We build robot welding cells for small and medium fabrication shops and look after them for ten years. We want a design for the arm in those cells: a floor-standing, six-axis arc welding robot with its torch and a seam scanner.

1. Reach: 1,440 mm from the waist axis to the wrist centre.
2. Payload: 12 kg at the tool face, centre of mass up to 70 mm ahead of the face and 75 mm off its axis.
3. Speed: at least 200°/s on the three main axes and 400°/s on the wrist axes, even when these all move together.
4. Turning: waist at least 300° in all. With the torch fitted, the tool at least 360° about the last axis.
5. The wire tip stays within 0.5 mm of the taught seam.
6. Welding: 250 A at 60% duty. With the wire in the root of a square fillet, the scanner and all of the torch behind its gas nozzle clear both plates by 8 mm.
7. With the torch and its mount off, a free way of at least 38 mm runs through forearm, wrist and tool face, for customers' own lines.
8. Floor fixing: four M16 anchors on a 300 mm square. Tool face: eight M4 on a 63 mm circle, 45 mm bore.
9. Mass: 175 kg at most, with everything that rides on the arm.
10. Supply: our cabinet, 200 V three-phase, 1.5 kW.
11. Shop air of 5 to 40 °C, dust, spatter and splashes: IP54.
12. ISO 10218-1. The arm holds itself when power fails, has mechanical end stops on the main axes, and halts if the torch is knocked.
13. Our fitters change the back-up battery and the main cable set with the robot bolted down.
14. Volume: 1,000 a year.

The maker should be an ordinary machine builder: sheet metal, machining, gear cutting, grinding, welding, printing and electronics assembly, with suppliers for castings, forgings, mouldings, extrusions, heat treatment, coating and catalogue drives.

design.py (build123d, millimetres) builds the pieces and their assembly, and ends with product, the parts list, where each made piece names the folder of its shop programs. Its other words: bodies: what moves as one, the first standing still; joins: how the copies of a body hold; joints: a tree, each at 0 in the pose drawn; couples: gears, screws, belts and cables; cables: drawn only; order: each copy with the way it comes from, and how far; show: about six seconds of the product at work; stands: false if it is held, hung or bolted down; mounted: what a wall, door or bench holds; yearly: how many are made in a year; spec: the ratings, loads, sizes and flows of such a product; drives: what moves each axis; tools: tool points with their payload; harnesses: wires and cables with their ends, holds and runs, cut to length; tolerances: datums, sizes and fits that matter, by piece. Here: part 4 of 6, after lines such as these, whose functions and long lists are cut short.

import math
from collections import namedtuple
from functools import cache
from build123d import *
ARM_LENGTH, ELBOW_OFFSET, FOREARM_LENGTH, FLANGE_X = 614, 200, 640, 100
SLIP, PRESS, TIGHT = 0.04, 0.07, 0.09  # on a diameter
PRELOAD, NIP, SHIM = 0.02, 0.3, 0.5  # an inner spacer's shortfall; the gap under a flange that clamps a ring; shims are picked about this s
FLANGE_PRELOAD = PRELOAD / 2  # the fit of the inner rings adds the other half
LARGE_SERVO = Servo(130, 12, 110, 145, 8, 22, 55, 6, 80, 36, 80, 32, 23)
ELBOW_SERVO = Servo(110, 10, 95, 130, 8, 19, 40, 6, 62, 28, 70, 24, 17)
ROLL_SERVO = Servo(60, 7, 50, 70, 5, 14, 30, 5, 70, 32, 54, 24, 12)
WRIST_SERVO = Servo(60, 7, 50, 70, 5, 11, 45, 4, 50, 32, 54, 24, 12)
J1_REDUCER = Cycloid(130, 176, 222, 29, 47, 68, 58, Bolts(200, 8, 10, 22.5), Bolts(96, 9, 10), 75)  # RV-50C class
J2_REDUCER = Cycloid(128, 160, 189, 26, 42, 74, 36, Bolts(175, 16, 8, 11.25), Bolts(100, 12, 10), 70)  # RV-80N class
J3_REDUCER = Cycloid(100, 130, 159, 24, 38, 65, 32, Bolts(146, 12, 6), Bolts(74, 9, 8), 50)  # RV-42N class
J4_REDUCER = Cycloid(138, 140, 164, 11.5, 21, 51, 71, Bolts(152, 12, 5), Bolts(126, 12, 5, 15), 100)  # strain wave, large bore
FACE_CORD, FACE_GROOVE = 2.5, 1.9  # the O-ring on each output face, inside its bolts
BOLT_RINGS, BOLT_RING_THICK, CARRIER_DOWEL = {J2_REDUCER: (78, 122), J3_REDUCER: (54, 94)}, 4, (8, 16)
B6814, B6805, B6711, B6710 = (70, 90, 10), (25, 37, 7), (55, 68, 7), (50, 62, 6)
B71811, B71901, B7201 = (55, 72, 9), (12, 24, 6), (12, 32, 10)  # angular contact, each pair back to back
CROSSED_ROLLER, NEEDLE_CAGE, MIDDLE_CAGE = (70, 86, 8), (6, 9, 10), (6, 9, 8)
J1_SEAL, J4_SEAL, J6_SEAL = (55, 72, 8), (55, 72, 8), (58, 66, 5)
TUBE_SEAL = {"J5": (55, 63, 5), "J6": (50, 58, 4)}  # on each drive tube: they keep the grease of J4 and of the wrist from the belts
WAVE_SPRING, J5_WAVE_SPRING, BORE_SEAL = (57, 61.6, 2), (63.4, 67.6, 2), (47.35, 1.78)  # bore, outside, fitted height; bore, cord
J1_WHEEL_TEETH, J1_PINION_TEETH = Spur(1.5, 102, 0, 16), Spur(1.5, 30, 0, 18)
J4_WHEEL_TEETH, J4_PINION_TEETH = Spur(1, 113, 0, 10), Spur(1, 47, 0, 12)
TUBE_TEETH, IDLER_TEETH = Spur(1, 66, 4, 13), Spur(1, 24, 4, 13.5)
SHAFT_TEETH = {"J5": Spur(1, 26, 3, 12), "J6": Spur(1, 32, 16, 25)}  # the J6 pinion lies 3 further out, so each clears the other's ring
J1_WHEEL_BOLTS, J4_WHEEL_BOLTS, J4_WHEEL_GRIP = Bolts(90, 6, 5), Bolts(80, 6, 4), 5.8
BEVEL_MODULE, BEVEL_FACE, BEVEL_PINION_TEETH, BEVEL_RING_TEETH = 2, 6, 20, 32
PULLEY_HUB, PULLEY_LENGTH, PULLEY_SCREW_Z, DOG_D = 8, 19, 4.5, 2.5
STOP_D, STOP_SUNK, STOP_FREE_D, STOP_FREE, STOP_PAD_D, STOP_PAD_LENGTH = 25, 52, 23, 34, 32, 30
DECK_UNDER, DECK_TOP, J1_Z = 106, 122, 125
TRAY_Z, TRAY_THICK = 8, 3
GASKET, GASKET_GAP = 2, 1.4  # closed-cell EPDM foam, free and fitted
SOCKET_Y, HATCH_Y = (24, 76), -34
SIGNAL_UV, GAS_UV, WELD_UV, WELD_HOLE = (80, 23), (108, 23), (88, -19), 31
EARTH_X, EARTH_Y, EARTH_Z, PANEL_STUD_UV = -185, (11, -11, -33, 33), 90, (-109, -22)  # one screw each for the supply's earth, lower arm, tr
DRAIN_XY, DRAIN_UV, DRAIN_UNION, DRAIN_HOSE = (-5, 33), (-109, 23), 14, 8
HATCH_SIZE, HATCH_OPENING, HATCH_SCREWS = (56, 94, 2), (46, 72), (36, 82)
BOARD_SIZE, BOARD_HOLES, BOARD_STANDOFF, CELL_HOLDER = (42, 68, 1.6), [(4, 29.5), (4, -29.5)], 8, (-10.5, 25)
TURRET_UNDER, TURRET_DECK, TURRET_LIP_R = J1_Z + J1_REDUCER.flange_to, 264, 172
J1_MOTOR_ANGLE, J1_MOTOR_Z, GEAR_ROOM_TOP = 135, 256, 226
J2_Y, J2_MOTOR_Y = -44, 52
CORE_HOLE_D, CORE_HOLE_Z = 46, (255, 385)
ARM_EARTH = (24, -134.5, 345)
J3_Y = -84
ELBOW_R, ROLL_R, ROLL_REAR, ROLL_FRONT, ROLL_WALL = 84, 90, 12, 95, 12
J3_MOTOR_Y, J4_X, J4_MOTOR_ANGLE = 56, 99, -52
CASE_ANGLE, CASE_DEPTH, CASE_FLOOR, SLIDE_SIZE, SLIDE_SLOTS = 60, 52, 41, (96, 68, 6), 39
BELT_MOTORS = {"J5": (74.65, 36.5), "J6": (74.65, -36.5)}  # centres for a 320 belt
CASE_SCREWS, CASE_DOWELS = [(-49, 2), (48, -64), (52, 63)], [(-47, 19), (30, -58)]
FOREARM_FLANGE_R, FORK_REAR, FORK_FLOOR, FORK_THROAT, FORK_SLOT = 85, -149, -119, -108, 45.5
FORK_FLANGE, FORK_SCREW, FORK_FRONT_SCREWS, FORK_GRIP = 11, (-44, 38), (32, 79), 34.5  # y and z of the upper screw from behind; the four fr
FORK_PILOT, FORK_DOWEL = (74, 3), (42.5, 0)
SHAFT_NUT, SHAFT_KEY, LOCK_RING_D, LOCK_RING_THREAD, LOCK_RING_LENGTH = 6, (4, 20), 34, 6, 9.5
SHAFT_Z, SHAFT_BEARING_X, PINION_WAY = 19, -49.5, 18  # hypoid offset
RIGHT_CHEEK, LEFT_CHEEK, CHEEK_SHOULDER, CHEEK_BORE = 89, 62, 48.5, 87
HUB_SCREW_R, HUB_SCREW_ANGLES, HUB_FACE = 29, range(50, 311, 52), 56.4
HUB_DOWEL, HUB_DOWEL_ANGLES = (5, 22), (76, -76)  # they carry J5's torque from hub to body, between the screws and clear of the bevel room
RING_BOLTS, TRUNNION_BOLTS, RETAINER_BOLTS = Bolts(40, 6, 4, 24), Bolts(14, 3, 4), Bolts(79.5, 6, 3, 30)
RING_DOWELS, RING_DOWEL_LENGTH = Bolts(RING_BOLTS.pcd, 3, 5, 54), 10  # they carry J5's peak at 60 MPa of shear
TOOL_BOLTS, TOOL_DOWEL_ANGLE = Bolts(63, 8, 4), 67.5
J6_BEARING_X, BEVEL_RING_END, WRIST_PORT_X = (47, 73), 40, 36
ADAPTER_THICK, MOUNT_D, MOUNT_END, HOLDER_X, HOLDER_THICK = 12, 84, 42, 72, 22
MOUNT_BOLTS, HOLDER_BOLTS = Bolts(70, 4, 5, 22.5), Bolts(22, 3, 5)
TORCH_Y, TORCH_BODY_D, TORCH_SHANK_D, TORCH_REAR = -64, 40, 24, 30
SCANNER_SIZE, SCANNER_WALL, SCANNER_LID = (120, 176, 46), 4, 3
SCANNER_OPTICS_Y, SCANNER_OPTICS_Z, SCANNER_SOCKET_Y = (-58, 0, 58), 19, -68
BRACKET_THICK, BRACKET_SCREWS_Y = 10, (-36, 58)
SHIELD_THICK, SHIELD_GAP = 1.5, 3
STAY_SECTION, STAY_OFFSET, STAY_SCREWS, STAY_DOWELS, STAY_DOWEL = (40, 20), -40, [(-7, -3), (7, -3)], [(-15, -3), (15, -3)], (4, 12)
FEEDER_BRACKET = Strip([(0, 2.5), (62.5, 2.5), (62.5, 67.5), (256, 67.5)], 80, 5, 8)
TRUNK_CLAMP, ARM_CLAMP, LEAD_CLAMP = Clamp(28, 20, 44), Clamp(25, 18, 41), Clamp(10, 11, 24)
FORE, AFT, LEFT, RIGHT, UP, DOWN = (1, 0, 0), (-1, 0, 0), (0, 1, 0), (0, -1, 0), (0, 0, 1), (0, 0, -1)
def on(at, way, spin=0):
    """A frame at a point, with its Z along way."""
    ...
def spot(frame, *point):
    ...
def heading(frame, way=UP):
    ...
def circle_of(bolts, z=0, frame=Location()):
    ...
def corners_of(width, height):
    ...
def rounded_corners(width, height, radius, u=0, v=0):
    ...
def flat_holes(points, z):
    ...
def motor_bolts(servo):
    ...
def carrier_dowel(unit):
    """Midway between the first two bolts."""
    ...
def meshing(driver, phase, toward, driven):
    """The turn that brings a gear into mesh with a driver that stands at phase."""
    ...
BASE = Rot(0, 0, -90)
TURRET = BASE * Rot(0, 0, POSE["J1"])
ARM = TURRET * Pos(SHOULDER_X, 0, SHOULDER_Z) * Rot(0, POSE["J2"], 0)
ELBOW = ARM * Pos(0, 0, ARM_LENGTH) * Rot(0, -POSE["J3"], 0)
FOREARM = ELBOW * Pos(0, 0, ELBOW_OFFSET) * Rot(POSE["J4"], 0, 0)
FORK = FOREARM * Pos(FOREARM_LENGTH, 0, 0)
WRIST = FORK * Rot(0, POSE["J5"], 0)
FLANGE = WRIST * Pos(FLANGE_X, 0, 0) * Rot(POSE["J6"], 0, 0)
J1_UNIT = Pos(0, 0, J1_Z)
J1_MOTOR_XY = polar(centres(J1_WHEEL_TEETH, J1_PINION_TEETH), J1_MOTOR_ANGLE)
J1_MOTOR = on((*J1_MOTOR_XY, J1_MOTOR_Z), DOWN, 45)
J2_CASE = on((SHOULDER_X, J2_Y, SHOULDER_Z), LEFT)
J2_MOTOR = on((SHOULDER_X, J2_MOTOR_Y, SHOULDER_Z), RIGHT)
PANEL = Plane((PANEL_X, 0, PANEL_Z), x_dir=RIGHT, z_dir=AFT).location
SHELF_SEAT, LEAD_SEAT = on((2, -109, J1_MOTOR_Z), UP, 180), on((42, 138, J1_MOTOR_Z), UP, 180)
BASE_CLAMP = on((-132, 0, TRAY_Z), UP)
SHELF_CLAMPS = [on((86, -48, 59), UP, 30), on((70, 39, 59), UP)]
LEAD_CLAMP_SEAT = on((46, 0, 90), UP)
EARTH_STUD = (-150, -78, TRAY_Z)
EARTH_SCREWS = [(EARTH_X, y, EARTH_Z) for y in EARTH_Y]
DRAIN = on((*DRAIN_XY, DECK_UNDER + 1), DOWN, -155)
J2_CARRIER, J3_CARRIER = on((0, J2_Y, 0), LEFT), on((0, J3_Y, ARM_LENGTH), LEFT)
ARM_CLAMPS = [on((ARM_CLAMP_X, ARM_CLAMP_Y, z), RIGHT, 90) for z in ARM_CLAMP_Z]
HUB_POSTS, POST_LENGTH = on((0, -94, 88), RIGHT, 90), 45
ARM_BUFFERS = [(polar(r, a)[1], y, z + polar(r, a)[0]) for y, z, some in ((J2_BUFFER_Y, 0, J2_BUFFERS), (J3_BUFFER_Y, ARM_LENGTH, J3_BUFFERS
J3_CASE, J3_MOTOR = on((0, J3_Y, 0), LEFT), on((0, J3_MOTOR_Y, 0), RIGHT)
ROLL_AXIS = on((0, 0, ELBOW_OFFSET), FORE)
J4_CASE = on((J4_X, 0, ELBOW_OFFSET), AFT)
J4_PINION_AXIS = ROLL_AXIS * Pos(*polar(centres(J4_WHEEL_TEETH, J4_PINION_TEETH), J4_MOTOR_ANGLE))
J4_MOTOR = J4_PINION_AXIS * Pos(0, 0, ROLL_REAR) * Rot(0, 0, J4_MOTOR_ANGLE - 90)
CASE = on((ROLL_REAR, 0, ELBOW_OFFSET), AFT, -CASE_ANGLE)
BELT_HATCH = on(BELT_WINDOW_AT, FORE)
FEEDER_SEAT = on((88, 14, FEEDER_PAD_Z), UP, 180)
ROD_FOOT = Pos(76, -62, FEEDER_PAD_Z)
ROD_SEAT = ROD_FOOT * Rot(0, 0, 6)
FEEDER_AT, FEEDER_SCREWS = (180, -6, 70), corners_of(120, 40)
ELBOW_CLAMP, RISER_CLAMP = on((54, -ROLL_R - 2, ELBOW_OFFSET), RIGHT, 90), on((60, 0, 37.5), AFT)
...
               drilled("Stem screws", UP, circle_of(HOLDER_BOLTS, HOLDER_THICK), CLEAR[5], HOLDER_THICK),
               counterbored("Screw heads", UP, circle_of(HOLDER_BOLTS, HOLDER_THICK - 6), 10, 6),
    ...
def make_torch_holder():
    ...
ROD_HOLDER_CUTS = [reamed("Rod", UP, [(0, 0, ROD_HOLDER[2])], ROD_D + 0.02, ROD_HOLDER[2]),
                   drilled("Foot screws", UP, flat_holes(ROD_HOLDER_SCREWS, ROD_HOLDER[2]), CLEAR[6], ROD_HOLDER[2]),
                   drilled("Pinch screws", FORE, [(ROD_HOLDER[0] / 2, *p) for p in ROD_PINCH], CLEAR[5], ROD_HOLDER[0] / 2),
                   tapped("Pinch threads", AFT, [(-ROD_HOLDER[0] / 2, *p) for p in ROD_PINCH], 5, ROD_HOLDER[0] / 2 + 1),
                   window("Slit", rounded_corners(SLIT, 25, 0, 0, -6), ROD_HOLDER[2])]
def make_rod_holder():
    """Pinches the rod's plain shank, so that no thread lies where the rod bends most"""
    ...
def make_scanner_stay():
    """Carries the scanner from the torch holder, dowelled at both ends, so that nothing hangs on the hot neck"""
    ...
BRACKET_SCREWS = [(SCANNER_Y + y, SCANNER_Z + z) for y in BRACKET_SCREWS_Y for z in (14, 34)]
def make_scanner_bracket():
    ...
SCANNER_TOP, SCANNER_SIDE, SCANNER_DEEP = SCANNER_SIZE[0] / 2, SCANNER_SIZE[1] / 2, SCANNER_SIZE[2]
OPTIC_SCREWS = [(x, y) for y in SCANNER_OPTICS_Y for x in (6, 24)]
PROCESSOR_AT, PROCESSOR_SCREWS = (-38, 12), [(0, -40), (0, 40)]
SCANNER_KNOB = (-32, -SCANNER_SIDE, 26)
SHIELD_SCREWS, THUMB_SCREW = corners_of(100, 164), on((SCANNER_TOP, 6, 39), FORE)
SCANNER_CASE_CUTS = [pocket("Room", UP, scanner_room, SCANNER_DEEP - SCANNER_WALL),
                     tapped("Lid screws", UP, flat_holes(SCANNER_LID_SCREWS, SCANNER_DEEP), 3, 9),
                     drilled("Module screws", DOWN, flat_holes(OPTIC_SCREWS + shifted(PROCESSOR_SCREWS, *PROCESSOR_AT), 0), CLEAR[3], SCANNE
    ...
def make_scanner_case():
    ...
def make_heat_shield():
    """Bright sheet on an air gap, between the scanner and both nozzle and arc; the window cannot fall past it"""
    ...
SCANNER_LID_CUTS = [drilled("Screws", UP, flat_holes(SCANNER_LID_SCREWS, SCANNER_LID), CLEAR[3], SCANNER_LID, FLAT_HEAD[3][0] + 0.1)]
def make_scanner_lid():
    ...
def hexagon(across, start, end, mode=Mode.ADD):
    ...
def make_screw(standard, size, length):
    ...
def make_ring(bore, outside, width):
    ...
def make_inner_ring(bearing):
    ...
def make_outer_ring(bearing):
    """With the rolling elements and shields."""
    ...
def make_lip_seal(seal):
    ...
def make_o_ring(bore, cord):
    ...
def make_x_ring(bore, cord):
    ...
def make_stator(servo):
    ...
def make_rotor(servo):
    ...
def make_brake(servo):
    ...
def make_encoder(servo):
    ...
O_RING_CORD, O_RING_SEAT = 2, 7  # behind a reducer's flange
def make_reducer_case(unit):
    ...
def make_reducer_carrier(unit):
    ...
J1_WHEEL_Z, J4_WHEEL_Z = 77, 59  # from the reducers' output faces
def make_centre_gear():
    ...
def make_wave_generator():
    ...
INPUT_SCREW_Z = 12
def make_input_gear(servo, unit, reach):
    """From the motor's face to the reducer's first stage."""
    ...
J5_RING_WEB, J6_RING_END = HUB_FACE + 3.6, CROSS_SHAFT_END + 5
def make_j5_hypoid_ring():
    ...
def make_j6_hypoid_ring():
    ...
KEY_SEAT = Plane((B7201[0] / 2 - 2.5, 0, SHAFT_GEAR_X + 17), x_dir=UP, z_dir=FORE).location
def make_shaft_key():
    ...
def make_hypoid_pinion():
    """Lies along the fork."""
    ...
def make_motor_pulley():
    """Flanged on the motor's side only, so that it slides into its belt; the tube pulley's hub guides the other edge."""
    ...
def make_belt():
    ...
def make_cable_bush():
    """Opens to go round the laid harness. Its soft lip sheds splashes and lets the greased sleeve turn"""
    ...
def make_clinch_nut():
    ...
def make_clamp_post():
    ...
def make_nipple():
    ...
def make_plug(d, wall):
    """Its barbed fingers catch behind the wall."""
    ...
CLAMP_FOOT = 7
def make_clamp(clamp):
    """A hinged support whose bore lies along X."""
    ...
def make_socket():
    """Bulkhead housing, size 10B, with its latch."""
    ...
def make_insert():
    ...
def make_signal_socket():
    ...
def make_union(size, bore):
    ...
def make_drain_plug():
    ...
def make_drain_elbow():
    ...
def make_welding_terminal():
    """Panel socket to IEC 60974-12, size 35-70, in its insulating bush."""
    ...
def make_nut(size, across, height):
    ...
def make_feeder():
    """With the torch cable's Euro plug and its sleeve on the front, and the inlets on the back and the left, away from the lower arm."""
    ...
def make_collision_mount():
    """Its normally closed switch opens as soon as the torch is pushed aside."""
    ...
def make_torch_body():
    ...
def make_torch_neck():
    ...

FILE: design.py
@cache
def make_optic():
    """Camera or projector, looking along X."""
    with BuildPart() as part:
        with Locations((15, 0, SCANNER_OPTICS_Z)):
            Box(30, 30, 2 * (SCANNER_OPTICS_Z - SCANNER_WALL))
        disc(24, 30, 52, on((0, 0, SCANNER_OPTICS_Z), FORE))
        machine([drilled("Feet", DOWN, [(x, 0, SCANNER_WALL) for x, _ in OPTIC_SCREWS[:2]], 3, 6)])
    return part.part

def make_processor():
    with BuildPart() as part:
        Box(26, 100, 14, align=(Align.CENTER, Align.CENTER, Align.MIN))
        machine([drilled("Feet", DOWN, flat_holes(PROCESSOR_SCREWS, 0), 3, 6)])
    return part.part


def make_spatter_window():
    return plate(rounded_corners(150, 30, 3), 2, [])


def make_scanner_socket():
    with BuildPart() as part:
        disc(12, -8, 14)
        hexagon(15, 0, 4)
    return part.part


SCANNER_PLUG_LENGTH = 58


def make_scanner_plug():
    with BuildPart() as part:
        spin([(0, 14), (6, 14), (6, 6), (7.5, 6), (7.5, 20), (6.5, 20), (6.5, 42, 3), (4, SCANNER_PLUG_LENGTH), (0, SCANNER_PLUG_LENGTH)])
    return part.part


def make_thumb_screw():
    return turned_piece(Turned([(3, 0), (12, 2.5)], (), -10, 0.3))


def make_target_ball():
    with BuildPart() as part:
        disc(4, -5, 0)
        disc(6, 0, 22)
        hexagon(10, 0, 3)
        with Locations((0, 0, 28)):
            Sphere(11)
    return part.part


# ================================================================ Where each copy stands, and the body that carries it
PLACES, BODIES, SCREWS = {}, {"base": []}, {}
FLIP = Rot(180, 0, 0)


def stand(name, body, *places):
    for place in places:
        PLACES.setdefault(name, []).append(place)
        BODIES.setdefault(body, []).append(f"{name}-{len(PLACES[name])}")


def screw(name, body, frame, heads, way, size, length, standard="ISO4762"):
    SCREWS[name] = (standard, size, length)
    stand(name, body, *[frame * on(at, way) for at in heads])


def set_screw(name, body, frame, cuts, tip_r, length, standard="ISO4026"):
    for cut in cuts:
        screw(name, body, frame, [tuple(Vector(cut.way) * (tip_r + length) + Vector(0, 0, cut.spots[0][2]))], cut.way, cut.d, length, standard)


def bearing(name, shaft, housing, *places):
    stand(f"{name} inner ring", shaft, *places)
    stand(f"{name} outer ring", housing, *places)


def lift(frame, z):
    return frame * Pos(0, 0, z)


# Motors
J1_PINION_AXIS = TURRET * Pos(*J1_MOTOR_XY) * Rot(0, 0, meshing(J1_WHEEL_TEETH, 0, J1_MOTOR_ANGLE, J1_PINION_TEETH))
J4_PINION_TURN = ELBOW * J4_PINION_AXIS * Rot(0, 0, meshing(J4_WHEEL_TEETH, 0, J4_MOTOR_ANGLE, J4_PINION_TEETH))
BELT_MOTOR_FACE = CASE_DEPTH + SLIDE_THICK
Motor = namedtuple("Motor", "name servo body frame screw_length")
MOTORS = {"J1": Motor("Large motor", LARGE_SERVO, "turret", TURRET * J1_MOTOR, 25), "J2": Motor("Large motor", LARGE_SERVO, "turret", TURRET * J2_MOTOR, 25),
          "J3": Motor("Elbow motor", ELBOW_SERVO, "elbow", ELBOW * J3_MOTOR, 25), "J4": Motor("Roll motor", ROLL_SERVO, "elbow", ELBOW * J4_MOTOR, 14),
          **{axis: Motor("Wrist motor", WRIST_SERVO, "elbow", ELBOW * CASE * Pos(*BELT_MOTORS[axis], BELT_MOTOR_FACE) * FLIP * Rot(0, 0, turned), 12)
             for axis, turned in (("J5", 180), ("J6", 0))}}
ROTORS = {axis: motor.frame for axis, motor in MOTORS.items()} | {"J1": lift(J1_PINION_AXIS, J1_MOTOR_Z) * FLIP, "J4": lift(J4_PINION_TURN, ROLL_REAR)}
MOTOR_PARTS = {}
for axis, motor in MOTORS.items():
    stand(f"{motor.name} rotor", f"{axis} rotor", ROTORS[axis])
    for member in ("stator", "brake", "encoder"):
        stand(f"{motor.name} {member}", motor.body, motor.frame)
    MOTOR_PARTS[axis] = {member: f"{motor.name} {member}-{len(PLACES[motor.name + ' rotor'])}" for member in ("stator", "rotor", "brake", "encoder")}
    screw(f"{axis} motor screw", motor.body, motor.frame, circle_of(motor_bolts(motor.servo), -motor.servo.plate), DOWN, motor.servo.screw, motor.screw_length)

# Reducers: unit, case's body and frame, carrier's body and frame, bolt lengths, grip of the carrier bolts
for axis, (unit, housing, case, link, carrier, lengths, grip) in {
    "J1": (J1_REDUCER, "turret", TURRET * J1_UNIT, "base", BASE * J1_UNIT, (35, 35), J1_Z - DECK_UNDER - 1),
    "J2": (J2_REDUCER, "turret", TURRET * J2_CASE, "lower arm", ARM * J2_CARRIER, (30, 35), HUB_FLOOR + BOLT_RING_THICK),
    "J3": (J3_REDUCER, "elbow", ELBOW * J3_CASE, "lower arm", ARM * J3_CARRIER, (25, 35), HUB_FLOOR + BOLT_RING_THICK),
    "J4": (J4_REDUCER, "elbow", ELBOW * J4_CASE, "forearm", FOREARM * J4_OUTPUT, (20, 20), FOREARM_BOLT_FACE),
}.items():
    stand(f"{axis} reducer case", housing, case)
    stand(f"{axis} reducer carrier", link, carrier)
    stand(f"{axis} O-ring", housing, lift(case, unit.flange_to + O_RING_SEAT))
    screw(f"{axis} case bolt", housing, case, circle_of(unit.case_bolts, unit.flange_from), DOWN, unit.case_bolts.size, lengths[0])
    screw(f"{axis} carrier bolt", link, carrier, circle_of(unit.carrier_bolts, -grip), DOWN, unit.carrier_bolts.size, lengths[1])
    stand(f"{axis} carrier O-ring", link, lift(carrier, -FACE_GROOVE / 2))
    if unit in BOLT_RINGS:
        stand(f"{axis} bolt ring", link, lift(carrier, -HUB_FLOOR) * FLIP)
        stand("Carrier dowel", link, carrier * Pos(*carrier_dowel(unit), -CARRIER_DOWEL[1] / 2))

# Base
PANEL_BACK = lift(BASE * PANEL, GASKET_GAP)
PANEL_FACE = lift(PANEL_BACK, PANEL_THICK)
HATCH = PANEL_FACE * Pos(-HATCH_Y, 0, GASKET_GAP)
BOARD = lift(HATCH, HATCH_SIZE[2] - BOARD_STANDOFF) * FLIP
stand("Base", "base", BASE)
stand("Guide tube", "base", BASE)
stand("Cable liner", "base", BASE)
stand("Drain elbow", "base", BASE * DRAIN)
stand("Cable bush", "turret", lift(TURRET, TURRET_DECK))
stand("Clinch nut", "base", *[BASE * on(at, DOWN) for at in clamp_screws(TRUNK_CLAMP, BASE_CLAMP, -TRAY_THICK)])
stand("Tray", "base", lift(BASE, TRAY_Z - TRAY_THICK))
screw("Tray screw", "base", lift(BASE, -TRAY_THICK - GASKET_GAP), TRAY_SCREWS, DOWN, 4, 12)
for name, face in (("Tray", lift(BASE, TRAY_SEAT)), ("Panel", PANEL_BACK), ("Hatch", HATCH)):
    stand(f"{name} gasket", "base", lift(face, -(GASKET + GASKET_GAP) / 2))
EARTH_STUDS = [BASE * Pos(EARTH_STUD), PANEL_BACK * Pos(PANEL_STUD_UV) * FLIP]
for face, thick in zip(EARTH_STUDS, (TRAY_THICK, PANEL_THICK)):
    for name, z in (("Earth stud", -thick), ("Earth lock washer", 0), ("Earth nut", 0.6)):
        stand(name, "base", lift(face, z))
EARTH_WASHER = (6.4, 11, 0.7)
for body, face in [*[("base", BASE * on(at, AFT)) for at in EARTH_SCREWS], ("lower arm", ARM * on(ARM_EARTH, RIGHT))]:
    stand("Earth screw washer", body, face)
    screw("Earth screw", body, face, [(0, 0, EARTH_WASHER[2])], UP, 6, 12)
stand("Panel", "base", PANEL_BACK)
screw("Panel screw", "base", PANEL_FACE, flat_holes(PANEL_SCREWS, 0), UP, 5, 14)
for name in ("Socket housing", "Socket insert"):
    stand(name, "base", *[PANEL_FACE * Pos(-y, 0, 0) for y in SOCKET_Y])
screw("Socket screw", "base", PANEL_FACE, flat_holes(SOCKET_SCREWS, 5), UP, 4, 10)
stand("Signal socket", "base", PANEL_FACE * Pos(SIGNAL_UV))
screw("Signal socket screw", "base", PANEL_FACE, flat_holes(SIGNAL_SCREWS, 3), UP, 3, 8)
stand("Gas union", "base", PANEL_FACE * Pos(GAS_UV))
stand("Gas union nut", "base", PANEL_BACK * Pos(GAS_UV) * FLIP)
for name in ("Drain union", "Drain plug"):
    stand(name, "base", PANEL_FACE * Pos(DRAIN_UV))
stand("Drain union nut", "base", PANEL_BACK * Pos(DRAIN_UV) * FLIP)
stand("Welding terminal", "base", PANEL_FACE * Pos(WELD_UV))
stand("Welding terminal nut", "base", PANEL_BACK * Pos(WELD_UV) * FLIP)
stand("Hatch", "base", HATCH)
screw("Hatch screw", "base", HATCH, flat_holes(corners_of(*HATCH_SCREWS), HATCH_SIZE[2]), UP, 4, 8)
stand("Standoff", "base", *[HATCH * Pos(*p, HATCH_SIZE[2]) * FLIP for p in BOARD_HOLES])
stand("Battery board", "base", BOARD)
screw("Board screw", "base", BOARD, flat_holes(BOARD_HOLES, BOARD_SIZE[2]), UP, 3, 6)
for body, place in [("base", BASE * Pos(BASE_BUFFER)), *[("lower arm", ARM * on(at, LEFT)) for at in ARM_BUFFERS]]:
    stand("Stop post", body, place)
    stand("Stop pad", body, lift(place, STOP_FREE - STOP_PAD_LENGTH))

# J1 to J3
stand("Turret", "turret", TURRET)
stand("J1 centre gear", "J1 input", TURRET * J1_UNIT)
stand("J1 wheel", "J1 input", lift(TURRET * J1_UNIT, J1_WHEEL_Z))
screw("J1 wheel screw", "J1 input", PLACES["J1 wheel"][0], J1_WHEEL_CUTS[0].spots, UP, 5, 22)
bearing("Centre gear bearing", "J1 input", "turret", lift(TURRET, GEAR_ROOM_TOP))
stand("J1 lip seal", "turret", lift(TURRET, GEAR_ROOM_TOP + 12))
stand("J1 pinion", "J1 rotor", lift(J1_PINION_AXIS, J1_MOTOR_Z - LARGE_SERVO.shaft_length))
set_screw("J1 pinion screw", "J1 rotor", PLACES["J1 pinion"][0], J1_PINION_CUTS, LARGE_SERVO.shaft / 2, 8)
for axis, unit in (("J2", J2_REDUCER), ("J3", J3_REDUCER)):
    shaft = MOTORS[axis].servo.shaft
    stand(f"{axis} input gear", f"{axis} rotor", ROTORS[axis])
    set_screw("Input gear screw", f"{axis} rotor", ROTORS[axis], set_screw_holes(5, unit.bore - 2, shaft, INPUT_SCREW_Z), shaft / 2, 5)
stand("Lower arm", "lower arm", ARM)
stand("Core plug", "lower arm", *[ARM * on(at, LEFT) for at in CORE_PLUGS])
for body, frame, ports in (("turret", TURRET, TURRET_PORTS), ("elbow", ELBOW, ELBOW_PORTS)):
    for inlet, (vent, way) in zip(ports[::2], ports[1::2]):
        stand("Grease nipple", body, frame * on(*inlet))
        screw("Vent plug", body, frame, [vent], way, 6, 6)

# Elbow
stand("Elbow housing", "elbow", ELBOW)
stand("J4 wave generator", "J4 input", ELBOW * J4_CASE)
stand("J4 wheel", "J4 input", lift(ELBOW * J4_CASE, J4_WHEEL_Z))
screw("J4 wheel screw", "J4 input", PLACES["J4 wheel"][0], circle_of(J4_WHEEL_BOLTS, J4_WHEEL_GRIP), UP, 4, 12)
stand("J4 pinion", "J4 rotor", lift(J4_PINION_TURN, J4_X - J4_WHEEL_Z + 1) * FLIP)
set_screw("J4 pinion screw", "J4 rotor", PLACES["J4 pinion"][0], J4_PINION_CUTS, ROLL_SERVO.shaft / 2, 6)
stand("Belt case", "elbow", ELBOW * CASE)
screw("Belt case screw", "elbow", ELBOW * CASE, flat_holes(CASE_SCREWS, CASE_DEPTH - 12), UP, 6, 50)
stand("Belt case dowel", "elbow", *[ELBOW * CASE * Pos(*p, -6) for p in CASE_DOWELS])
stand("Belt cover", "elbow", ELBOW * CASE * BELT_HATCH)
screw("Belt cover screw", "elbow", PLACES["Belt cover"][0], BELT_COVER_CUTS[0].spots, UP, 4, 10)
stand("Wave spring", "elbow", lift(ELBOW * CASE, CASE_FLOOR + B6710[2]))
stand("J5 wave spring", "elbow", lift(ELBOW * CASE, -ROLL_BEARING_DEPTH))
stand("J5 tube seal", "elbow", lift(ELBOW * ROLL_AXIS, ROLL_SEAL_X) * FLIP)
stand("Sleeve bush", "elbow", lift(ELBOW * CASE, CASE_DEPTH))

# From the belts to the hypoid pinions: the tube gear and idler of J6 are turned end for end
IN_FORK, RIGHT_HUB, LEFT_HUB = FORK * ALONG, WRIST * TO_RIGHT, WRIST * TO_LEFT
SHAFT_GEARS = {"J5": "Shaft gear", "J6": "J6 shaft gear"}
for axis, turned in (("J5", False), ("J6", True)):
    (u, v), tube, idler, shaft = BELT_MOTORS[axis], f"{axis} tube", f"{axis} idler", f"{axis} pinion"
    end_for_end = FLIP if turned else Location()
    pulley = FOREARM * on((PULLEY_X[axis], 0, 0), AFT)
    belt_w = ROLL_REAR - PULLEY_X[axis] + (PULLEY_HUB + PULLEY_LENGTH) / 2
    stand("Motor slide", "elbow", ELBOW * CASE * Pos(u, v, CASE_DEPTH))
    stand("Motor pulley", f"{axis} rotor", lift(ROTORS[axis], BELT_MOTOR_FACE - belt_w))
    set_screw("Motor pulley screw", f"{axis} rotor", PLACES["Motor pulley"][-1], set_screw_holes(4, 21, WRIST_SERVO.shaft, -10.5), WRIST_SERVO.shaft / 2, 5)
    stand("Belt", "elbow", lift(ELBOW * CASE, belt_w) * Rot(0, 0, math.degrees(math.atan2(v, u))))
    stand(f"{axis} tube pulley", tube, pulley)
    set_screw(f"{axis} pulley screw", tube, pulley, TUBE_PULLEY_CUTS[axis][:2], TUBE_SIZE[axis] / 2 - TUBE_WALL, 10, "ISO4028")
    set_screw("Pulley lock screw", tube, pulley, TUBE_PULLEY_CUTS[axis][2:], TUBE_SIZE[axis] / 2, 8)
    stand(f"{axis} tube", tube, lift(FOREARM * ALONG, TUBE_SPAN[axis][0]))
    gear_face = lift(IN_FORK, FORK_FLOOR if turned else FORK_REAR)
    stand(f"{axis} tube gear", tube, gear_face * end_for_end)
    bearing(f"{axis} tube bearing", tube, "elbow", lift(ELBOW * CASE, CASE_FLOOR * turned) * end_for_end * FLIP)
    bearing(f"{axis} tube bearing", tube, "forearm", gear_face * end_for_end * FLIP)
    idler_turn = meshing(TUBE_TEETH, 0, TRAIN_ANGLE[axis], IDLER_TEETH)
    shaft_turn = meshing(IDLER_TEETH, idler_turn, TRAIN_ANGLE[axis], SHAFT_TEETH[axis])
    idler_end = gear_face * Pos(IDLER_YZ[axis]) * Rot(0, 0, idler_turn) * end_for_end
    stand("Idler", idler, lift(idler_end, 0.1))
    stand("Needle cage", idler, lift(idler_end, 0.7), lift(idler_end, CHAMBER - NEEDLE_CAGE[2] - 0.7))
    stand("Middle needle cage", idler, lift(idler_end, (CHAMBER - MIDDLE_CAGE[2]) / 2))
    stand("Idler pin", "forearm", IN_FORK * Pos(*IDLER_YZ[axis], FORK_FLOOR + 7) * FLIP)
    shaft_axis, rear_ring = IN_FORK * Pos(SHAFT_YZ[axis]) * Rot(0, 0, shaft_turn), FORK_FLOOR + LOCK_RING_LENGTH
    stand(SHAFT_GEARS[axis], shaft, lift(shaft_axis, SHAFT_GEAR_X))
    stand("Shaft key", shaft, shaft_axis * KEY_SEAT)
    stand(f"{axis} hypoid pinion", shaft, shaft_axis)
    bearing("Pinion bearing", shaft, "forearm", lift(shaft_axis, SHAFT_BEARING_X - B7201[2]), lift(shaft_axis, rear_ring))
    stand("Shaft nut", shaft, lift(shaft_axis, SHAFT_GEAR_X) * FLIP)
    stand("Pinion spacer", shaft, lift(shaft_axis, rear_ring + B7201[2] + PRELOAD / 2))
    for name, x in (("Shaft spacer", rear_ring + B7201[2]), ("Pinion shim", SHAFT_BEARING_X), ("Lock ring", FORK_FLOOR)):
        stand(name, "forearm", lift(shaft_axis, x))
stand("J6 tube seal", "J5 tube", lift(IN_FORK, FORK_REAR + GEAR_COLLAR_END) * FLIP)
stand("Slide washer", "elbow", *[ELBOW * CASE * Pos(*p, BELT_MOTOR_FACE) for p in SLIDE_SCREWS])
screw("Slide screw", "elbow", ELBOW * CASE, flat_holes(SLIDE_SCREWS, BELT_MOTOR_FACE + 1), UP, 5, 16)

# Forearm and wrist
stand("Forearm", "forearm", FOREARM)
stand("Fork", "forearm", FORK)
screw("Fork screw", "forearm", IN_FORK, flat_holes(FORK_SCREW_YZ, FORK_REAR - FORK_FLANGE), DOWN, 5, 25)
screw("Fork front screw", "forearm", IN_FORK, flat_holes(corners_of(*FORK_FRONT_SCREWS), FORK_REAR + FORK_GRIP), UP, 5, 45)
stand("Fork dowel", "forearm", IN_FORK * Pos(*FORK_DOWEL, FORK_REAR - 12))  # it leads the wrist on before pins, gears and bearing meet
stand("J4 lip seal", "forearm", lift(FOREARM * ALONG, J4_X + 1))
stand("Guide sleeve", "forearm", lift(FOREARM * ALONG, SLEEVE_SPAN[0]))
stand("Wrist body", "wrist", WRIST)
stand("Wrist hub", "wrist", RIGHT_HUB)
screw("Hub screw", "wrist", RIGHT_HUB, flat_holes(HUB_SCREWS, HUB_FACE - 4.4), UP, 4, 20)
stand("Hub dowel", "wrist", *[RIGHT_HUB * Pos(*p, HUB_FACE - HUB_DOWEL[1]) for p in HUB_DOWELS])  # pressed in flush; the hypoid ring covers them
bearing("Crossed roller bearing", "wrist", "forearm", lift(RIGHT_HUB, CHEEK_SHOULDER))
stand("J5 hypoid ring", "wrist", RIGHT_HUB)
screw("Ring screw", "wrist", RIGHT_HUB, circle_of(RING_BOLTS, J5_RING_WEB), UP, 4, 12, "ISO10642")
stand("Ring dowel", "wrist", *[RIGHT_HUB * Pos(at) for at in circle_of(RING_DOWELS, J5_RING_WEB - RING_DOWEL_LENGTH)])
CROSS_AXIS = RIGHT_HUB * Rot(0, 0, 180 / BEVEL_PINION_TEETH)
stand("Cross shaft", "J6 cross shaft", CROSS_AXIS)
stand("J6 hypoid ring", "J6 cross shaft", CROSS_AXIS)
screw("Cross shaft screw", "J6 cross shaft", CROSS_AXIS, [(0, 0, J6_RING_END)], UP, 4, 12, "ISO10642")
bearing("Cross shaft bearing", "J6 cross shaft", "wrist", lift(RIGHT_HUB, HUB_START), lift(RIGHT_HUB, HUB_END - B71901[2]))
stand("Cross spacer", "J6 cross shaft", lift(RIGHT_HUB, HUB_START + B71901[2] + PRELOAD / 2))
stand("Bevel shim", "J6 cross shaft", lift(RIGHT_HUB, HUB_START - SHIM))
stand("Trunnion", "wrist", LEFT_HUB)
screw("Trunnion screw", "wrist", LEFT_HUB, TRUNNION_CUTS[0].spots, UP, 4, 25)
bearing("Trunnion bearing", "wrist", "forearm", lift(LEFT_HUB, CHEEK_SHOULDER))
for side, frame, cover, cuts in (("Right", FORK * TO_RIGHT, RIGHT_COVER, RIGHT_COVER_CUTS), ("Left", FORK * TO_LEFT, LEFT_COVER, LEFT_COVER_CUTS)):
    stand(f"{side} cover", "forearm", frame)
    stand(f"{side} cover O-ring", "forearm", lift(frame, cover.grooves[0][2] + 1))
    screw(f"{side} cover screw", "forearm", frame, cuts[0].spots, UP, 3, 10)
screw("Wrist grease plug", "forearm", FORK * TO_RIGHT, RIGHT_COVER_CUTS[1].spots, UP, 6, 6, "ISO4026")
for at, way in WRIST_PORTS:
    screw("Wrist grease plug", "wrist", WRIST, [at], way, 6, 6, "ISO4026")
IN_WRIST, TOOL = WRIST * ALONG, FLANGE * ALONG
stand("Liner", "wrist", IN_WRIST)
stand("Flange shaft", "flange", lift(TOOL, -FLANGE_X))
stand("Bevel ring", "flange", IN_WRIST)
bearing("Flange bearing", "flange", "wrist", *[lift(IN_WRIST, x) for x in J6_BEARING_X])
stand("Inner spacer", "flange", lift(IN_WRIST, J6_BEARING_X[0] + B71811[2] + FLANGE_PRELOAD / 2))
stand("Flange nut", "flange", lift(IN_WRIST, J6_BEARING_X[0] - FLANGE_NUT_LENGTH))
stand("Bore seal", "flange", lift(IN_WRIST, RING_SEAT_X - BORE_GROOVE[1] / 2))
stand("Flange shim", "wrist", lift(IN_WRIST, J6_BEARING_X[0] - SHIM))
stand("Outer spacer", "wrist", lift(IN_WRIST, J6_BEARING_X[0] + B71811[2]))
stand("Retainer", "wrist", IN_WRIST)
stand("Retainer O-ring", "wrist", lift(IN_WRIST, RETAINER.grooves[0][2] + 1))
stand("J6 lip seal", "wrist", lift(IN_WRIST, RETAINER.bore[0][1] - J6_SEAL[2]))
screw("Retainer screw", "wrist", IN_WRIST, RETAINER_CUTS[0].spots, UP, 3, 12)

# Tool
IN_SCANNER, HOLDER, BRACKET = TOOL * SCANNER, TOOL * HOLDER_BACK, TOOL * BRACKET_BACK
stand("Tool dowel", "flange", TOOL * Pos(*TOOL_DOWEL, -5))
for name in ("Adapter", "Collision mount"):
    stand(name, "flange", TOOL)
screw("Adapter screw", "flange", TOOL, circle_of(TOOL_BOLTS, 5), UP, 4, 12)
screw("Mount screw", "flange", TOOL, circle_of(MOUNT_BOLTS, ADAPTER_THICK + 15), UP, 5, 25)
stand("Torch holder", "flange", HOLDER)
screw("Holder screw", "flange", HOLDER, circle_of(HOLDER_BOLTS, HOLDER_THICK - 6), UP, 5, 25)
screw("Holder pinch screw", "flange", HOLDER, HOLDER_CUTS[3].spots, RIGHT, 5, 50)
stand("Torch body", "flange", TOOL * Pos(TORCH_Y, 0, 0))
stand("Torch neck", "flange", TOOL * Pos(TORCH_Y, 0, 0) * SWAN_NECK)
stand("Scanner bracket", "flange", BRACKET)
stand("Scanner stay", "flange", TOOL * STAY)
stand("Stay dowel", "flange", *[TOOL * joint * Pos(*p, -STAY_DOWEL[1] / 2) for joint in (STAY_FOOT, STAY_HEAD) for p in STAY_DOWELS])
screw("Stay foot screw", "flange", TOOL * STAY_FOOT, flat_holes(STAY_SCREWS, -HOLDER_THICK), DOWN, 5, 35)
screw("Stay head screw", "flange", TOOL * STAY_HEAD, flat_holes(STAY_SCREWS, BRACKET_THICK), UP, 5, 20)
screw("Scanner screw", "flange", BRACKET, flat_holes(BRACKET_SCREWS, 0), DOWN, 4, 16)
stand("Scanner case", "flange", IN_SCANNER)
stand("Scanner lid", "flange", lift(IN_SCANNER, SCANNER_DEEP))
screw("Lid screw", "flange", PLACES["Scanner lid"][0], SCANNER_LID_CUTS[0].spots, UP, 3, 10, "ISO10642")
stand("Camera", "flange", *[IN_SCANNER * Pos(0, y, 0) for y in SCANNER_OPTICS_Y[::2]])
stand("Projector", "flange", IN_SCANNER * Pos(0, SCANNER_OPTICS_Y[1], 0))
stand("Processor", "flange", IN_SCANNER * Pos(*PROCESSOR_AT, SCANNER_WALL))
screw("Module screw", "flange", IN_SCANNER, SCANNER_CASE_CUTS[2].spots, DOWN, 3, 8, "ISO10642")
stand("Spatter window", "flange", IN_SCANNER * on((SCANNER_TOP, 0, SCANNER_OPTICS_Z), FORE))
stand("Scanner socket", "flange", IN_SCANNER * on(SCANNER_CASE_CUTS[5].spots[0], AFT))
stand("Scanner plug", "flange", *PLACES["Scanner socket"])
stand("Target ball", "flange", IN_SCANNER * on(SCANNER_KNOB, RIGHT))
stand("Heat shield", "flange", IN_SCANNER)
stand("Shield spacer", "flange", *[IN_SCANNER * Pos(*p, -SHIELD_GAP) for p in SHIELD_SCREWS], IN_SCANNER * THUMB_SCREW)
stand("Thumb screw", "flange", lift(IN_SCANNER * THUMB_SCREW, SHIELD_GAP + SHIELD_THICK))
screw("Shield screw", "flange", IN_SCANNER, flat_holes(SHIELD_SCREWS, -SHIELD_GAP - SHIELD_THICK), DOWN, 3, 12)

# Brackets, feeder and harness clamps
FEEDER = ELBOW * FEEDER_SEAT * Pos(FEEDER_AT) * Rot(0, 0, 180)

for name, body, frame, cuts in (("Turret shelf", "turret", TURRET * SHELF_SEAT, SHELF_CUTS), ("Lead bracket", "turret", TURRET * LEAD_SEAT, LEAD_BRACKET_CUTS),
                                ("Feeder bracket", "elbow", ELBOW * FEEDER_SEAT, FEEDER_BRACKET_CUTS)):
    stand(name, body, frame)
    screw(f"{name} screw", body, frame, cuts[0].spots, UP, 6, 14)
stand("Wire feeder", "elbow", FEEDER)
screw("Feeder screw", "elbow", FEEDER, flat_holes(FEEDER_SCREWS, -FEEDER_BRACKET.thick), DOWN, 6, 14)
stand("Cable rod", "elbow", ELBOW * ROD_SEAT)
stand("Rod holder", "elbow", ELBOW * ROD_FOOT)
screw("Rod holder screw", "elbow", ELBOW * ROD_FOOT, ROD_HOLDER_CUTS[1].spots, UP, 6, 35)
screw("Rod pinch screw", "elbow", ELBOW * ROD_FOOT, ROD_HOLDER_CUTS[2].spots, FORE, 5, 20)
CLAMPS = {"Trunk clamp": TRUNK_CLAMP, "Arm clamp": ARM_CLAMP, "Lead clamp": LEAD_CLAMP}
stand("Clamp post", "lower arm", *[ARM * on(at, RIGHT) for at in clamp_screws(ARM_CLAMP, HUB_POSTS)])
HOLDS = {}
for hold, name, body, frame, in_sheet in [
    ("base", "Trunk clamp", "base", BASE * BASE_CLAMP, True), ("waist", "Trunk clamp", "turret", TURRET * SHELF_SEAT * SHELF_CLAMPS[0], True),
    ("shelf", "Arm clamp", "turret", TURRET * SHELF_SEAT * SHELF_CLAMPS[1], True), ("lead", "Lead clamp", "turret", TURRET * LEAD_SEAT * LEAD_CLAMP_SEAT, True),
    ("hub", "Arm clamp", "lower arm", lift(ARM * HUB_POSTS, POST_LENGTH), False),
    ("low", "Arm clamp", "lower arm", ARM * ARM_CLAMPS[0], False), ("high", "Arm clamp", "lower arm", ARM * ARM_CLAMPS[1], False),
    ("barrel", "Arm clamp", "elbow", ELBOW * ELBOW_CLAMP, False), ("riser", "Arm clamp", "elbow", ELBOW * FEEDER_SEAT * RISER_CLAMP, True),
]:
    stand(name, body, frame)
    screw("Short clamp screw" if in_sheet else "Long clamp screw", body, frame, clamp_screws(CLAMPS[name], Location(), CLAMP_FOOT), UP, 5, 12 if in_sheet else 16)
    HOLDS[hold] = {"by": f"{name}-{len(PLACES[name])}", "at": spot(frame, 0, 0, CLAMPS[name].height), "along": heading(frame, FORE)}


def screws(name):
    return [place * make_screw(*SCREWS[name]) for place in PLACES[name]]


def placed(name, piece):
    return [place * piece for place in PLACES[name]]


if __name__ == "__main__":
    assembly = Compound(children=[
        *placed("Large motor rotor", make_rotor(LARGE_SERVO)),  # Large motor rotor
        *placed("Large motor stator", make_stator(LARGE_SERVO)),  # Large motor stator
        *placed("Large motor brake", make_brake(LARGE_SERVO)),  # Large motor brake
        *placed("Large motor encoder", make_encoder(LARGE_SERVO)),  # Large motor encoder
        *screws("J1 motor screw"),  # J1 motor screw
        *screws("J2 motor screw"),  # J2 motor screw
        PLACES["Elbow motor rotor"][0] * make_rotor(ELBOW_SERVO),  # Elbow motor rotor-1
        PLACES["Elbow motor stator"][0] * make_stator(ELBOW_SERVO),  # Elbow motor stator-1
        PLACES["Elbow motor brake"][0] * make_brake(ELBOW_SERVO),  # Elbow motor brake-1
        PLACES["Elbow motor encoder"][0] * make_encoder(ELBOW_SERVO),  # Elbow motor encoder-1
        *screws("J3 motor screw"),  # J3 motor screw
        PLACES["Roll motor rotor"][0] * make_rotor(ROLL_SERVO),  # Roll motor rotor-1
        PLACES["Roll motor stator"][0] * make_stator(ROLL_SERVO),  # Roll motor stator-1
        PLACES["Roll motor brake"][0] * make_brake(ROLL_SERVO),  # Roll motor brake-1
        PLACES["Roll motor encoder"][0] * make_encoder(ROLL_SERVO),  # Roll motor encoder-1
        *screws("J4 motor screw"),  # J4 motor screw
        *placed("Wrist motor rotor", make_rotor(WRIST_SERVO)),  # Wrist motor rotor
        *placed("Wrist motor stator", make_stator(WRIST_SERVO)),  # Wrist motor stator
        *placed("Wrist motor brake", make_brake(WRIST_SERVO)),  # Wrist motor brake
        *placed("Wrist motor encoder", make_encoder(WRIST_SERVO)),  # Wrist motor encoder
        *screws("J5 motor screw"),  # J5 motor screw
        *screws("J6 motor screw"),  # J6 motor screw
        PLACES["J1 reducer case"][0] * make_reducer_case(J1_REDUCER),  # J1 reducer case-1
        PLACES["J1 reducer carrier"][0] * make_reducer_carrier(J1_REDUCER),  # J1 reducer carrier-1
        PLACES["J1 O-ring"][0] * make_o_ring(J1_REDUCER.pilot - 3, O_RING_CORD),  # J1 O-ring-1
        *screws("J1 case bolt"),  # J1 case bolt
        *screws("J1 carrier bolt"),  # J1 carrier bolt
        PLACES["J1 carrier O-ring"][0] * make_o_ring(J1_REDUCER.seal, FACE_CORD),  # J1 carrier O-ring-1
        PLACES["J2 reducer case"][0] * make_reducer_case(J2_REDUCER),  # J2 reducer case-1
        PLACES["J2 reducer carrier"][0] * make_reducer_carrier(J2_REDUCER),  # J2 reducer carrier-1
        PLACES["J2 O-ring"][0] * make_o_ring(J2_REDUCER.pilot - 3, O_RING_CORD),  # J2 O-ring-1
        *screws("J2 case bolt"),  # J2 case bolt
        *screws("J2 carrier bolt"),  # J2 carrier bolt
        PLACES["J2 carrier O-ring"][0] * make_o_ring(J2_REDUCER.seal, FACE_CORD),  # J2 carrier O-ring-1
        PLACES["J2 bolt ring"][0] * make_j2_bolt_ring(),  # J2 bolt ring-1
        PLACES["J3 reducer case"][0] * make_reducer_case(J3_REDUCER),  # J3 reducer case-1
        PLACES["J3 reducer carrier"][0] * make_reducer_carrier(J3_REDUCER),  # J3 reducer carrier-1
        PLACES["J3 O-ring"][0] * make_o_ring(J3_REDUCER.pilot - 3, O_RING_CORD),  # J3 O-ring-1
        *screws("J3 case bolt"),  # J3 case bolt
        *screws("J3 carrier bolt"),  # J3 carrier bolt
        PLACES["J3 carrier O-ring"][0] * make_o_ring(J3_REDUCER.seal, FACE_CORD),  # J3 carrier O-ring-1
        PLACES["J3 bolt ring"][0] * make_j3_bolt_ring(),  # J3 bolt ring-1
        *placed("Carrier dowel", make_ring(0, *CARRIER_DOWEL)),  # Carrier dowel
        PLACES["J4 reducer case"][0] * make_reducer_case(J4_REDUCER),  # J4 reducer case-1
        PLACES["J4 reducer carrier"][0] * make_reducer_carrier(J4_REDUCER),  # J4 reducer carrier-1
        PLACES["J4 O-ring"][0] * make_o_ring(J4_REDUCER.pilot - 3, O_RING_CORD),  # J4 O-ring-1
        *screws("J4 case bolt"),  # J4 case bolt
        *screws("J4 carrier bolt"),  # J4 carrier bolt
        PLACES["J4 carrier O-ring"][0] * make_o_ring(J4_REDUCER.seal, FACE_CORD),  # J4 carrier O-ring-1
        PLACES["Base"][0] * make_base(),  # Base-1
        PLACES["Guide tube"][0] * make_guide_tube(),  # Guide tube-1
        PLACES["Cable liner"][0] * make_cable_liner(),  # Cable liner-1
        PLACES["Drain elbow"][0] * make_drain_elbow(),  # Drain elbow-1
        PLACES["Cable bush"][0] * make_cable_bush(),  # Cable bush-1
        *placed("Clinch nut", make_clinch_nut()),  # Clinch nut
        PLACES["Tray"][0] * make_tray(),  # Tray-1
        *screws("Tray screw"),  # Tray screw
        PLACES["Tray gasket"][0] * make_tray_gasket(),  # Tray gasket-1
        PLACES["Panel gasket"][0] * make_panel_gasket(),  # Panel gasket-1
        PLACES["Hatch gasket"][0] * make_hatch_gasket(),  # Hatch gasket-1
        *placed("Earth stud", make_ring(0, 5, 12)),  # Earth stud
        *placed("Earth lock washer", make_ring(5.3, 10, 0.6)),  # Earth lock washer
        *placed("Earth nut", make_nut(5, 8, 4.7)),  # Earth nut
        *placed("Earth screw washer", make_ring(*EARTH_WASHER)),  # Earth screw washer
        *screws("Earth screw"),  # Earth screw
        PLACES["Panel"][0] * make_panel(),  # Panel-1
        *screws("Panel screw"),  # Panel screw
        *placed("Socket housing", make_socket()),  # Socket housing
        *placed("Socket insert", make_insert()),  # Socket insert
        *screws("Socket screw"),  # Socket screw
        PLACES["Signal socket"][0] * make_signal_socket(),  # Signal socket-1
        *screws("Signal socket screw"),  # Signal socket screw
        PLACES["Gas union"][0] * make_union(12, 4),  # Gas union-1
        PLACES["Gas union nut"][0] * make_nut(12, 18, 6),  # Gas union nut-1
        PLACES["Drain union"][0] * make_union(DRAIN_UNION, DRAIN_HOSE),  # Drain union-1
        PLACES["Drain union nut"][0] * make_nut(DRAIN_UNION, 17, 4),  # Drain union nut-1
        PLACES["Drain plug"][0] * make_drain_plug(),  # Drain plug-1
        PLACES["Welding terminal"][0] * make_welding_terminal(),  # Welding terminal-1
        PLACES["Welding terminal nut"][0] * make_nut(30, 36, 7),  # Welding terminal nut-1
        PLACES["Hatch"][0] * make_hatch(),  # Hatch-1
        *screws("Hatch screw"),  # Hatch screw
        *placed("Standoff", make_ring(3, 4.2, BOARD_STANDOFF)),  # Standoff
        PLACES["Battery board"][0] * make_battery_board(),  # Battery board-1
        *screws("Board screw"),  # Board screw
        *placed("Stop post", make_stop_post()),  # Stop post
        *placed("Stop pad", make_ring(STOP_FREE_D + SLIP, STOP_PAD_D, STOP_PAD_LENGTH)),  # Stop pad
        PLACES["Turret"][0] * make_turret(),  # Turret-1
        PLACES["J1 centre gear"][0] * make_centre_gear(),  # J1 centre gear-1
        PLACES["J1 wheel"][0] * make_j1_wheel(),  # J1 wheel-1
        *screws("J1 wheel screw"),  # J1 wheel screw
        PLACES["Centre gear bearing inner ring"][0] * make_inner_ring(B6814),  # Centre gear bearing inner ring-1
        PLACES["Centre gear bearing outer ring"][0] * make_outer_ring(B6814),  # Centre gear bearing outer ring-1
        PLACES["J1 lip seal"][0] * make_lip_seal(J1_SEAL),  # J1 lip seal-1
        PLACES["J1 pinion"][0] * make_j1_pinion(),  # J1 pinion-1
        *screws("J1 pinion screw"),  # J1 pinion screw
        PLACES["J2 input gear"][0] * make_input_gear(LARGE_SERVO, J2_REDUCER, J2_MOTOR_Y - J2_Y),  # J2 input gear-1
        *screws("Input gear screw"),  # Input gear screw
        PLACES["J3 input gear"][0] * make_input_gear(ELBOW_SERVO, J3_REDUCER, J3_MOTOR_Y - J3_Y),  # J3 input gear-1
        PLACES["Lower arm"][0] * make_lower_arm(),  # Lower arm-1
        *placed("Core plug", make_plug(CORE_HOLE_D, 9)),  # Core plug
        *placed("Grease nipple", make_nipple()),  # Grease nipple
        *screws("Vent plug"),  # Vent plug
        PLACES["Elbow housing"][0] * make_elbow_housing(),  # Elbow housing-1
        PLACES["J4 wave generator"][0] * make_wave_generator(),  # J4 wave generator-1
        PLACES["J4 wheel"][0] * make_j4_wheel(),  # J4 wheel-1
        *screws("J4 wheel screw"),  # J4 wheel screw
        PLACES["J4 pinion"][0] * make_j4_pinion(),  # J4 pinion-1
        *screws("J4 pinion screw"),  # J4 pinion screw
        PLACES["Belt case"][0] * make_belt_case(),  # Belt case-1
        *screws("Belt case screw"),  # Belt case screw
        *placed("Belt case dowel", make_ring(0, 5, 14)),  # Belt case dowel
        PLACES["Belt cover"][0] * make_belt_cover(),  # Belt cover-1
        *screws("Belt cover screw"),  # Belt cover screw
        PLACES["Wave spring"][0] * make_ring(*WAVE_SPRING),  # Wave spring-1
        PLACES["J5 wave spring"][0] * make_ring(*J5_WAVE_SPRING),  # J5 wave spring-1
        PLACES["J5 tube seal"][0] * make_lip_seal(TUBE_SEAL["J5"]),  # J5 tube seal-1
        PLACES["J6 tube seal"][0] * make_lip_seal(TUBE_SEAL["J6"]),  # J6 tube seal-1
        PLACES["Sleeve bush"][0] * make_sleeve_bush(),  # Sleeve bush-1
        *placed("Motor slide", make_motor_slide()),  # Motor slide
        *placed("Motor pulley", make_motor_pulley()),  # Motor pulley
        *screws("Motor pulley screw"),  # Motor pulley screw
        *placed("Belt", make_belt()),  # Belt
        PLACES["J5 tube pulley"][0] * make_j5_tube_pulley(),  # J5 tube pulley-1
        *screws("J5 pulley screw"),  # J5 pulley screw
        PLACES["J5 tube"][0] * make_j5_tube(),  # J5 tube-1
        PLACES["J5 tube gear"][0] * make_j5_tube_gear(),  # J5 tube gear-1
        *placed("J5 tube bearing inner ring", make_inner_ring(B6711)),  # J5 tube bearing inner ring
        *placed("J5 tube bearing outer ring", make_outer_ring(B6711)),  # J5 tube bearing outer ring
        *placed("Idler", make_idler()),  # Idler
        *placed("Needle cage", make_ring(NEEDLE_CAGE[0] + SLIP, *NEEDLE_CAGE[1:])),  # Needle cage
        *placed("Middle needle cage", make_ring(MIDDLE_CAGE[0] + SLIP, *MIDDLE_CAGE[1:])),  # Middle needle cage
        *placed("Idler pin", make_ring(0, 6, 45)),  # Idler pin
        PLACES["Shaft gear"][0] * make_shaft_gear(),  # Shaft gear-1
        PLACES["J6 shaft gear"][0] * make_j6_shaft_gear(),  # J6 shaft gear-1
        *placed("Shaft key", make_shaft_key()),  # Shaft key
        PLACES["J5 hypoid pinion"][0] * make_hypoid_pinion(),  # J5 hypoid pinion-1
        *placed("Pinion bearing inner ring", make_inner_ring(B7201)),  # Pinion bearing inner ring
        *placed("Pinion bearing outer ring", make_outer_ring(B7201)),  # Pinion bearing outer ring
        *placed("Shaft nut", make_nut(12, 18, SHAFT_NUT)),  # Shaft nut
        *placed("Shaft spacer", make_shaft_spacer()),  # Shaft spacer
        *placed("Pinion spacer", make_pinion_spacer()),  # Pinion spacer
        *placed("Pinion shim", make_ring(22, B7201[1] - 0.1, SHIM)),  # Pinion shim
        *placed("Lock ring", make_lock_ring()),  # Lock ring
        PLACES["J6 tube pulley"][0] * make_j6_tube_pulley(),  # J6 tube pulley-1
        *screws("J6 pulley screw"),  # J6 pulley screw
        *screws("Pulley lock screw"),  # Pulley lock screw
        PLACES["J6 tube"][0] * make_j6_tube(),  # J6 tube-1
        PLACES["J6 tube gear"][0] * make_j6_tube_gear(),  # J6 tube gear-1
        *placed("J6 tube bearing inner ring", make_inner_ring(B6710)),  # J6 tube bearing inner ring
        *placed("J6 tube bearing outer ring", make_outer_ring(B6710)),  # J6 tube bearing outer ring
        PLACES["J6 hypoid pinion"][0] * make_hypoid_pinion(),  # J6 hypoid pinion-1
        *placed("Slide washer", make_ring(5.3, 10, 1)),  # Slide washer
        *screws("Slide screw"),  # Slide screw
        PLACES["Forearm"][0] * make_forearm(),  # Forearm-1
        PLACES["Fork"][0] * make_fork(),  # Fork-1
        *screws("Fork screw"),  # Fork screw
        *screws("Fork front screw"),  # Fork front screw
        PLACES["Fork dowel"][0] * make_ring(0, 6, 24),  # Fork dowel-1
        PLACES["J4 lip seal"][0] * make_lip_seal(J4_SEAL),  # J4 lip seal-1
        PLACES["Guide sleeve"][0] * make_guide_sleeve(),  # Guide sleeve-1
        PLACES["Wrist body"][0] * make_wrist_body(),  # Wrist body-1
        PLACES["Wrist hub"][0] * make_wrist_hub(),  # Wrist hub-1
        *screws("Hub screw"),  # Hub screw
        *placed("Hub dowel", make_ring(0, *HUB_DOWEL)),  # Hub dowel
        PLACES["Crossed roller bearing inner ring"][0] * make_inner_ring(CROSSED_ROLLER),  # Crossed roller bearing inner ring-1
        PLACES["Crossed roller bearing outer ring"][0] * make_outer_ring(CROSSED_ROLLER),  # Crossed roller bearing outer ring-1
        PLACES["J5 hypoid ring"][0] * make_j5_hypoid_ring(),  # J5 hypoid ring-1
        *screws("Ring screw"),  # Ring screw
        *placed("Ring dowel", make_ring(0, RING_DOWELS.size, RING_DOWEL_LENGTH)),  # Ring dowel
        PLACES["Cross shaft"][0] * make_cross_shaft(),  # Cross shaft-1
        PLACES["J6 hypoid ring"][0] * make_j6_hypoid_ring(),  # J6 hypoid ring-1
        *screws("Cross shaft screw"),  # Cross shaft screw
        *placed("Cross shaft bearing inner ring", make_inner_ring(B71901)),  # Cross shaft bearing inner ring
        *placed("Cross shaft bearing outer ring", make_outer_ring(B71901)),  # Cross shaft bearing outer ring
        PLACES["Cross spacer"][0] * make_cross_spacer(),  # Cross spacer-1
        PLACES["Bevel shim"][0] * make_ring(B71901[0] + 0.1, 18, SHIM),  # Bevel shim-1
        PLACES["Trunnion"][0] * make_trunnion(),  # Trunnion-1
        *screws("Trunnion screw"),  # Trunnion screw
        PLACES["Trunnion bearing inner ring"][0] * make_inner_ring(B6805),  # Trunnion bearing inner ring-1
        PLACES["Trunnion bearing outer ring"][0] * make_outer_ring(B6805),  # Trunnion bearing outer ring-1
        PLACES["Right cover"][0] * make_right_cover(),  # Right cover-1
        PLACES["Right cover O-ring"][0] * make_o_ring(RIGHT_COVER.grooves[0][0], 1.5),  # Right cover O-ring-1
        *screws("Right cover screw"),  # Right cover screw
        PLACES["Left cover"][0] * make_left_cover(),  # Left cover-1
        PLACES["Left cover O-ring"][0] * make_o_ring(LEFT_COVER.grooves[0][0], 1.5),  # Left cover O-ring-1
        *screws("Left cover screw"),  # Left cover screw
        *screws("Wrist grease plug"),  # Wrist grease plug
        PLACES["Liner"][0] * make_liner(),  # Liner-1
        PLACES["Flange shaft"][0] * make_flange_shaft(),  # Flange shaft-1
        PLACES["Bevel ring"][0] * make_bevel_ring(),  # Bevel ring-1
        *placed("Flange bearing inner ring", make_inner_ring(B71811)),  # Flange bearing inner ring
        *placed("Flange bearing outer ring", make_outer_ring(B71811)),  # Flange bearing outer ring
        PLACES["Inner spacer"][0] * make_inner_spacer(),  # Inner spacer-1
        PLACES["Flange nut"][0] * make_flange_nut(),  # Flange nut-1
        PLACES["Bore seal"][0] * make_x_ring(*BORE_SEAL),  # Bore seal-1
        PLACES["Flange shim"][0] * make_flange_shim(),  # Flange shim-1
        PLACES["Outer spacer"][0] * make_outer_spacer(),  # Outer spacer-1
        PLACES["Retainer"][0] * make_retainer(),  # Retainer-1
        PLACES["Retainer O-ring"][0] * make_o_ring(RETAINER.grooves[0][0], 1.5),  # Retainer O-ring-1
        PLACES["J6 lip seal"][0] * make_lip_seal(J6_SEAL),  # J6 lip seal-1
        *screws("Retainer screw"),  # Retainer screw
        PLACES["Tool dowel"][0] * make_ring(0, 4, 12),  # Tool dowel-1
        PLACES["Adapter"][0] * make_adapter(),  # Adapter-1
        PLACES["Collision mount"][0] * make_collision_mount(),  # Collision mount-1
        *screws("Adapter screw"),  # Adapter screw
        *screws("Mount screw"),  # Mount screw
        PLACES["Torch holder"][0] * make_torch_holder(),  # Torch holder-1
        *screws("Holder screw"),  # Holder screw
        *screws("Holder pinch screw"),  # Holder pinch screw
        PLACES["Torch body"][0] * make_torch_body(),  # Torch body-1
        PLACES["Torch neck"][0] * make_torch_neck(),  # Torch neck-1
        PLACES["Scanner bracket"][0] * make_scanner_bracket(),  # Scanner bracket-1
        PLACES["Scanner stay"][0] * make_scanner_stay(),  # Scanner stay-1
        *placed("Stay dowel", make_ring(0, *STAY_DOWEL)),  # Stay dowel
        *screws("Stay foot screw"),  # Stay foot screw
        *screws("Stay head screw"),  # Stay head screw
        *screws("Scanner screw"),  # Scanner screw
        PLACES["Scanner case"][0] * make_scanner_case(),  # Scanner case-1

        PLACES["Scanner lid"][0] * make_scanner_lid(),  # Scanner lid-1
        *screws("Lid screw"),  # Lid screw
        *placed("Camera", make_optic()),  # Camera
        PLACES["Projector"][0] * make_optic(),  # Projector-1
        PLACES["Processor"][0] * make_processor(),  # Processor-1
        *screws("Module screw"),  # Module screw
        PLACES["Spatter window"][0] * make_spatter_window(),  # Spatter window-1
        PLACES["Scanner socket"][0] * make_scanner_socket(),  # Scanner socket-1
        PLACES["Scanner plug"][0] * make_scanner_plug(),  # Scanner plug-1
        PLACES["Target ball"][0] * make_target_ball(),  # Target ball-1
        PLACES["Heat shield"][0] * make_heat_shield(),  # Heat shield-1
        *placed("Shield spacer", make_ring(3.2, 7, SHIELD_GAP)),  # Shield spacer
        *screws("Shield screw"),  # Shield screw
        PLACES["Thumb screw"][0] * make_thumb_screw(),  # Thumb screw-1
        PLACES["Turret shelf"][0] * make_turret_shelf(),  # Turret shelf-1
        *screws("Turret shelf screw"),  # Turret shelf screw
        PLACES["Lead bracket"][0] * make_lead_bracket(),  # Lead bracket-1
        *screws("Lead bracket screw"),  # Lead bracket screw
        PLACES["Feeder bracket"][0] * make_feeder_bracket(),  # Feeder bracket-1
        *screws("Feeder bracket screw"),  # Feeder bracket screw
        PLACES["Wire feeder"][0] * make_feeder(),  # Wire feeder-1
        *screws("Feeder screw"),  # Feeder screw
        PLACES["Cable rod"][0] * make_cable_rod(),  # Cable rod-1
        PLACES["Rod holder"][0] * make_rod_holder(),  # Rod holder-1
        *screws("Rod holder screw"),  # Rod holder screw
        *screws("Rod pinch screw"),  # Rod pinch screw
        *placed("Clamp post", make_clamp_post()),  # Clamp post
        *placed("Trunk clamp", make_clamp(TRUNK_CLAMP)),  # Trunk clamp
        *screws("Short clamp screw"),  # Short clamp screw
        *placed("Arm clamp", make_clamp(ARM_CLAMP)),  # Arm clamp
        PLACES["Lead clamp"][0] * make_clamp(LEAD_CLAMP),  # Lead clamp-1
        *screws("Long clamp screw"),  # Long clamp screw
    ])


# ================================================================ Pieces
BLUE, BLUE_PLASTIC, BLACK, STEEL = "#1760c4 paint", "#1760c4 plastic", "black paint", "steel"
# The A356 castings come from the foundry solution treated and aged, in the T6 temper
A356, GEAR_STEEL, ALLOY, ALUMINIUM, SHEET = "aluminium A356", "case-hardening steel 16MnCr5", "alloy steel 42CrMo4", "aluminium 6061-T6", "mild steel S235"
CARBON_STEEL, SHAFT_STEEL = "steel C45", "hardened shaft steel"
